**Kick-off: pull stud for BT40 tool holders**

Shops with BT40 machining centres need a pull stud (retention knob) on every tool holder, so that the spindle's drawbar can hold the tool. Studs wear and are replaced. We will sell them singly and in sets, 20,000 a year. This is a middle-priced consumable: buyers compare prices, but a broken stud drops a spinning tool.

**It must fit**
- Drawbar gripper, MAS 403 P40T-1: head 15 mm and neck 10 mm across (both 0/-0.1). The pull face is at 45 degrees, with its outer edge 28 ±0.1 mm from the holder's end face. The stud ends 35 ±0.1 mm from that face.
- Holder: 17 H7 counterbore, 7 mm deep, then a right-hand M16 x 2 thread, full to 28 mm below the end face.
- Room between holder and gripper fingers: 25 mm across, 12 mm high.
- The customer's 19 mm open spanner. Tightening is 60 to 80 N m; more swells the holder's taper.

**Duty**
- Drawbar pull up to 12 kN, with no lasting stretch at 2.5 times that.
- The joint must not open under the pull at any permitted torque.
- 250,000 tool changes, each with a knock on the stud's end to free the taper.
- The changer may present the holder 1.5 mm off axis.
- Up to 12,000 rpm, adding no more than 2 g mm of imbalance.
- Oil and coolant mist in use; six months on a shelf without rust. Coolant reaches the tool from outside, never through the spindle.

**Maker**
A small precision turned-parts shop. There is no money for dies that serve only this product.

## Design

## What the drawbar and the holder ask

The gripper fixes the head, neck and pull face, and the holder fixes the thread and the bore. What remains open is how the two ends are joined, how the stud seats and centres, the steel, and the way it is made.

Three loads matter:

- **Pull.** 12 kN at every tool change, 30 kN as proof. The neck is the smallest section: at 9.95 mm it has 77.8 mm², so it carries 12,000 / 77.8 = 154 N/mm², and 386 N/mm² at proof.
- **Tightening.** With tension = torque / (0.2 x diameter), 60 N m gives 18.8 kN and 80 N m gives 25 kN.
- **Knock.** The drawbar strikes the end face at each release.

Cutting torque goes through the spindle's keys, not the stud.

## One solid piece, seated on a collar

| Choice | Taken | Alternative | Why the alternative loses |
|---|---|---|---|
| Body | one piece, 23 mm collar | 18 mm bar with a separate collar ring | saves about 110 g of bar per stud, less the ring's own steel, but the ring's joint must carry all 25 kN of preload |
| Centring | ground pilot, 17 h7 | thread alone | M16 6g in 6H can have 0.41 mm of play: 0.2 mm off axis x 78 g = 16 g mm |
| Core | solid | 4 mm coolant hole | neck stress rises from 154 to 184 N/mm², for coolant that nobody sends this way |
| Spanner grip | two flats | hexagon | an open spanner uses two faces at a time; four more cuts add only spanner positions |

The collar stops on the holder's end face, so tightening stretches the shank and clamps the joint. At 60 N m the 18.8 kN exceeds the 12 kN pull, and the seat stays closed.

## A neck that survives the pull

The collar is 6 mm thick. An R4 fillet leads from it into the neck and ends 10 mm above the seat, inside the 12 mm allowed.

Under the head the fillet is only R1. The fingers bear on the 45 degree face, which is 2.5 mm wide measured radially. R1 leaves 2.2 mm of that; R4 would leave 1.3 mm. This corner is therefore the likeliest place for a fatigue crack, and a stud that breaks here drops a spinning tool. With a notch factor of about 1.9, the 12 kN pull swings the stress here between 0 and 293 N/mm², 146 either side of the mean, where the core should endure roughly 300. So R1 stays, but it must last the 250,000 changes on test before release.

Of the 7 mm between the pull face's edge and the stud's end, 3 mm is a cylindrical land, on which the head diameter can be gauged. The other 4 mm is a lead-in cone at 30 degrees a side, with an R1 nose. The cone alone covers 2.0 mm of radial error.

## A seat that lies flat

The pilot is 5 mm long and must meet the seat squarely. A grinding wheel cannot leave a sharp inside corner, and a fillet there would foul the edge of the counterbore. I put a narrow R0.5 undercut in the corner. It is 0.3 mm deep in the pilot and only 0.05 mm deep in the seat, and it leaves 4.1 mm of ground pilot.

The seat is then a ring from 18.4 to 22.2 mm across, 120 mm². At 25 kN it presses on the holder with 208 N/mm².

The flats are 18.85 mm apart and 3.7 mm long. They stop 2.3 mm above the seat: cut right through, they would leave the seat ring only 0.2 mm wide at their middles. They are open toward the head, so a spanner thicker than 3.7 mm still fits. Their roots have R0.5 against quench cracks.

## Thread and run-out

The full thread is 11.5 mm long, 0.7 diameters. That is short, but its shear area is about 375 mm², so 25 kN gives 67 N/mm².

Between pilot and thread is a 13 mm relief. It lies below the thread's 13.5 mm root, so the threading tool runs out in air. Its sides slope so that a profiling insert can follow them. It has 133 mm² and carries 188 N/mm² at 25 kN.

The tail ends in a 13 mm plain tip, which enters the tapped bore before the thread starts.

## Hard outside, tough inside

| Steel | Result |
|---|---|
| Heat-treatable steel, tough throughout | strong enough, but the pull face and end face wear and dent |
| Tool steel, hard throughout | wears well, but the thread and neck fillets turn brittle |
| **20MnCr5, case-hardened** | skin of 55 to 60 HRC over a core that yields at about 690 N/mm² |

The case is 0.8 mm deep, and grinding takes up to 0.15 mm of it. The thread is painted with stop-off so that it stays tough.

For rust I choose black oxide and oil. The stud is blackened after grinding, which would otherwise strip the oxide from the head, neck, seat and pilot. The model doesn't call for this yet: it still leaves those four ground bright. The bath, at about 140 °C, is too cool to soften the case. The oxide is about 1 micron thick, so the thread and the pilot need no allowance, as they would for plating.

## Making 20,000 a year without dies

A solid heading die could not release a 10 mm neck between a 15 mm head and a 23 mm collar. Split forging dies could, but they would serve only this product. The stud is turned from 25 mm bar. About two thirds of the steel becomes chips, which is the price of having no special dies.

| Piece | Material | Step | What it asks of the shape |
|---|---|---|---|
| Pull stud | 20MnCr5 | turn head, neck and collar from bar | neck fillets larger than the tool's nose |
| | | mill flats | open toward the head, so an end mill reaches them along the axis |
| | | turn tail, cut thread last | 15 mm of straight neck for soft jaws; the finished thread is never gripped |
| | | case-harden | rounded roots at the neck, flats, undercut and relief |
| | | grind pilot, seat, neck, pull face and head | a 60 degree centre hole in each end; undercut at the seat |
| | | blacken | centre holes shallow enough to rinse out |

Grinding between one pair of centres puts the head, pilot and seat on one axis. The centre holes are blind, with 4 mm mouths. At the head that leaves a flat ring out to about 9 mm for the drawbar to strike.

There are no bought parts and the factory assembles nothing. After gauging and a crack check, the stud is oiled and bagged. A slip in the bag gives the fitting steps below, and tells the shop to check the corner under the head for cracks regularly and to scrap a cracked stud.

## Fitting it to the holder

1. Clean the bore and end face, and oil the thread.
2. Hold the holder in a bench fixture and screw the stud in by hand. The tip enters first, then the thread, then the pilot.
3. Tighten on the flats to 60 to 80 N m and check that no gap is left under the collar.

## Check against the brief

| Target | Verdict |
|---|---|
| Gripper sizes | met: head 14.95 (14.9 to 15), neck 9.95 (9.9 to 10), 45 degrees, 28 and 35 mm (each ±0.1) |
| Holder bore | met: pilot 16.99 mm; the tail ends at 25 mm, the full thread of the bore at 28 |
| Room 25 x 12 mm | met: 23 mm across, fillet ends at 10 mm |
| 19 mm spanner, 80 N m | fit met at 18.85 mm; torque on the flats to be tested |
| No lasting stretch at 30 kN | to be tested: 386 N/mm² in the neck against about 690. The R1 corner sees about 1.9 x 386 = 733, but only in the hard skin, which yields well above 1,000 |
| Joint stays closed | met by calculation with an oiled thread: 18.8 kN at 60 N m against 12 kN |
| 250,000 changes and knocks | to be tested |
| 1.5 mm off axis | met: 2.0 mm on the cone |
| 2 g mm at 12,000 rpm | to be tested: the loosest pilot fit gives 0.018 mm x 78 g = 1.4 g mm, and the stud's own errors add to it |
| Six months without rust | to be tested |
| No special dies | met |
| Middle price | not costed |

Weak spots that stay open:

- **Corner under the head.** With its small R1 it needs regular inspection for cracks. The 250,000-change test must show how often; a crack within it calls for a larger radius and so a narrower pull face.
- **Undercut root.** It carries 25,000 / 211 = 118 N/mm² at full preload, and an estimated 400 with its notch effect. The closed seat keeps this nearly steady. The same test must run on studs tightened to 80 N m to prove it.
- **Dry threads.** If friction raises the factor from 0.2 to 0.3, 60 N m gives only 12.5 kN and the margin is almost gone. Preload has to be measured on dry studs before release; if it can drop below 12 kN, the thread and seat need a lubricant that stays on.
- **Pull face and end face.** The gripper and the drawbar wear off their oxide in use, and then they depend on oil. Whether that holds off rust in coolant mist is to be tested on worn studs.

design.py (build123d, millimetres) builds the pieces and their assembly, and ends with product, the parts list, where each made piece names the folder of its shop programs. Its other words: bodies: what moves as one, the first standing still; order: each copy with the way it comes from, and how far; stands: false if it is held, hung or bolted down; mounted: what a wall, door or bench holds; part_of: the larger machine; yearly: how many are made in a year; spec: the ratings, loads, sizes and flows of such a product.

FILE: design.py
"""Pull stud (retention knob) for BT40 tool holders, 45 degrees, solid: MAS 403 P40T-1."""
from math import radians, tan

from build123d import *


# The stud's axis is z, its seating face is z = 0 and its head points to +z.
# Head, neck, flats and pilot are drawn at the middle of their limits.
HEAD_END = 35
TAIL_END = -25

# Head and neck, for the drawbar gripper of a BT40 spindle
HEAD_D = 14.95  # MAS 403: 15, 0/-0.1
GAUGE_Z = 28  # outer edge of the pull face
PULL_ANGLE = 45
LEAD_L = 4
LEAD_ANGLE = 30
HEAD_EDGE_R = 1
NECK_D = 9.95  # MAS 403: 10, 0/-0.1
NECK_HEAD_R = 1
NECK_COLLAR_R = 4

# Collar: a full round rim, then a slightly smaller part with flats for a 19 mm spanner
COLLAR_T = 6
RIM_D = 23
RIM_L = 1.8
RIM_STEP_L = 0.3
COLLAR_D = 22.7
COLLAR_CHAMFER = 0.4
FLATS_AF = 18.85  # 19, 0/-0.3
FLATS_L = 3.7
FLATS_ROOT_R = 0.5

# Pilot and thread, for the stud seat of a BT40 holder
PILOT_D = 16.99  # MAS 403: 17 h7
PILOT_L = 5
PILOT_LEAD_L = 0.3
PILOT_LEAD_ANGLE = 30
THREAD_D = 16  # ISO 261 M16 x 2, 6g, right hand; drawn plain
THREAD_PITCH = 2
THREAD_TOP = -10.5
THREAD_BOTTOM = -22
RELIEF_D = 13
RELIEF_SLOPE_L = 1.2
RELIEF_R = 1.5
TIP_D = 13
TIP_CHAMFER = 0.5
TIP_ROOT_R = 1

# Narrow undercut between pilot and seating face, where the grinding wheel runs out
UNDERCUT_R = 0.5
UNDERCUT_OUTER_D = 19
UNDERCUT_D = 16.4  # root
UNDERCUT_FACE_DEPTH = 0.05

# A 60 degree centre hole in each end, for the grinder's centres
CENTRE_MOUTH_D = 4
CENTRE_ANGLE = 60
CENTRE_D = 2
CENTRE_DEPTH = 4  # blind
DRILL_ANGLE = 118


def cone_length(large_d, small_d, angle):
    """Length of a cone between two diameters, at this angle to the axis."""
    return (large_d - small_d) / 2 / tan(radians(angle))


# Corners of the turned outline, from tail to head: diameter, z, radius
OUTLINE = {
    "tail face": (TIP_D - 2 * TIP_CHAMFER, TAIL_END, 0),
    "tip": (TIP_D, TAIL_END + TIP_CHAMFER, 0),
    "tip end": (TIP_D, THREAD_BOTTOM - cone_length(THREAD_D, TIP_D, 45), TIP_ROOT_R),
    "thread": (THREAD_D, THREAD_BOTTOM, 0),
    "thread end": (THREAD_D, THREAD_TOP, 0),
    "relief": (RELIEF_D, THREAD_TOP + cone_length(THREAD_D, RELIEF_D, 45), RELIEF_R),
    "relief end": (RELIEF_D, -PILOT_L - RELIEF_SLOPE_L, RELIEF_R),
    "pilot lead": (PILOT_D - 2 * PILOT_LEAD_L * tan(radians(PILOT_LEAD_ANGLE)), -PILOT_L - PILOT_LEAD_L, 0),
    "pilot": (PILOT_D, -PILOT_L, 0),
    "seat": (PILOT_D, 0, 0),
    "seat end": (RIM_D - 2 * COLLAR_CHAMFER, 0, 0),
    "rim": (RIM_D, COLLAR_CHAMFER, 0),
    "rim end": (RIM_D, RIM_L, 0),
    "collar": (COLLAR_D, RIM_L + RIM_STEP_L, 0),
    "collar end": (COLLAR_D, COLLAR_T - COLLAR_CHAMFER, 0),
    "collar face": (COLLAR_D - 2 * COLLAR_CHAMFER, COLLAR_T, 0),
    "neck": (NECK_D, COLLAR_T, NECK_COLLAR_R),
    "neck end": (NECK_D, GAUGE_Z - cone_length(HEAD_D, NECK_D, PULL_ANGLE), NECK_HEAD_R),
    "head": (HEAD_D, GAUGE_Z, 0),
    "head end": (HEAD_D, HEAD_END - LEAD_L, 0),
    "head face": (HEAD_D - 2 * LEAD_L * tan(radians(LEAD_ANGLE)), HEAD_END, HEAD_EDGE_R),
}


def make_pull_stud():
    with BuildPart() as stud:
        # Turned body
        with BuildSketch(Plane.XZ) as body:
            corners = [(d / 2, z) for d, z, _ in OUTLINE.values()]
            Polygon((0, TAIL_END), *corners, (0, HEAD_END), align=None)
            for d, z, radius in OUTLINE.values():
                if radius:
                    fillet(body.vertices().sort_by_distance((d / 2, z))[0], radius)
        revolve(axis=Axis.Z)

        # Undercut
        with BuildSketch(Plane.XZ):
            with Locations((UNDERCUT_D / 2, UNDERCUT_FACE_DEPTH)):
                SlotOverall((UNDERCUT_OUTER_D - UNDERCUT_D) / 2, 2 * UNDERCUT_R, align=(Align.MIN, Align.MAX))
        revolve(axis=Axis.Z, mode=Mode.SUBTRACT)

        # Spanner flats
        with BuildSketch(Plane.YZ):
            with Locations((FLATS_AF / 2, COLLAR_T - FLATS_L)):
                RectangleRounded(COLLAR_T, COLLAR_T, FLATS_ROOT_R, align=Align.MIN)
            mirror(about=Plane.YZ)
        extrude(amount=RIM_D / 2, both=True, mode=Mode.SUBTRACT)

        # Centre holes
        with BuildSketch(Plane.XZ):
            Polygon((0, HEAD_END),
                    (0, HEAD_END - CENTRE_DEPTH - cone_length(CENTRE_D, 0, DRILL_ANGLE / 2)),
                    (CENTRE_D / 2, HEAD_END - CENTRE_DEPTH),
                    (CENTRE_D / 2, HEAD_END - cone_length(CENTRE_MOUTH_D, CENTRE_D, CENTRE_ANGLE / 2)),
                    (CENTRE_MOUTH_D / 2, HEAD_END), align=None)
            mirror(about=Plane.ZX.offset((HEAD_END + TAIL_END) / 2))
        revolve(axis=Axis.Z, mode=Mode.SUBTRACT)
    return stud.part


if __name__ == "__main__":
    assembly = Compound(children=[
        Location((0, 0, RIM_D / 2), (90, 0, 0)) * make_pull_stud(),  # Pull stud-1
    ])

DRAWBAR_N = 12000  # greatest pull of a taper 40 drawbar

product = {
    "name": "Pull stud BT40, 45 degrees",
    "yearly": 20000,
    "part_of": "BT40 tool holder",
    "stands": False,
    "mounted": ["Pull stud-1"],  # screwed into the holder with 60 to 80 N m
    "pieces": {
        "Pull stud": {
            "folder": "pull_stud",
            "material": "case-hardening steel 20MnCr5",
            "finish": "blackened steel",  # head, neck, seat and pilot are ground bright
            "threads": [{"male": True, "d": THREAD_D, "pitch": THREAD_PITCH,
                         "from": [0, 0, THREAD_BOTTOM], "to": [0, 0, THREAD_TOP]}],
        },
    },
    "bodies": {"stud": ["Pull stud-1"]},
    "order": [{"put": ["Pull stud-1"]}],
    "spec": {
        "size": [RIM_D, HEAD_END - TAIL_END, RIM_D],
        "grams": 78,
        "mates": [["Pull stud-1", "BT40 pull stud"], ["Pull stud-1", "M16"]],
        # The gripper pulls all round the 45 degree face; here one force on the axis
        "loads": [{"on": "Pull stud-1", "newtons": DRAWBAR_N, "way": [0, -1, 0], "at": [0, -GAUGE_Z, RIM_D / 2]}],
    },
}
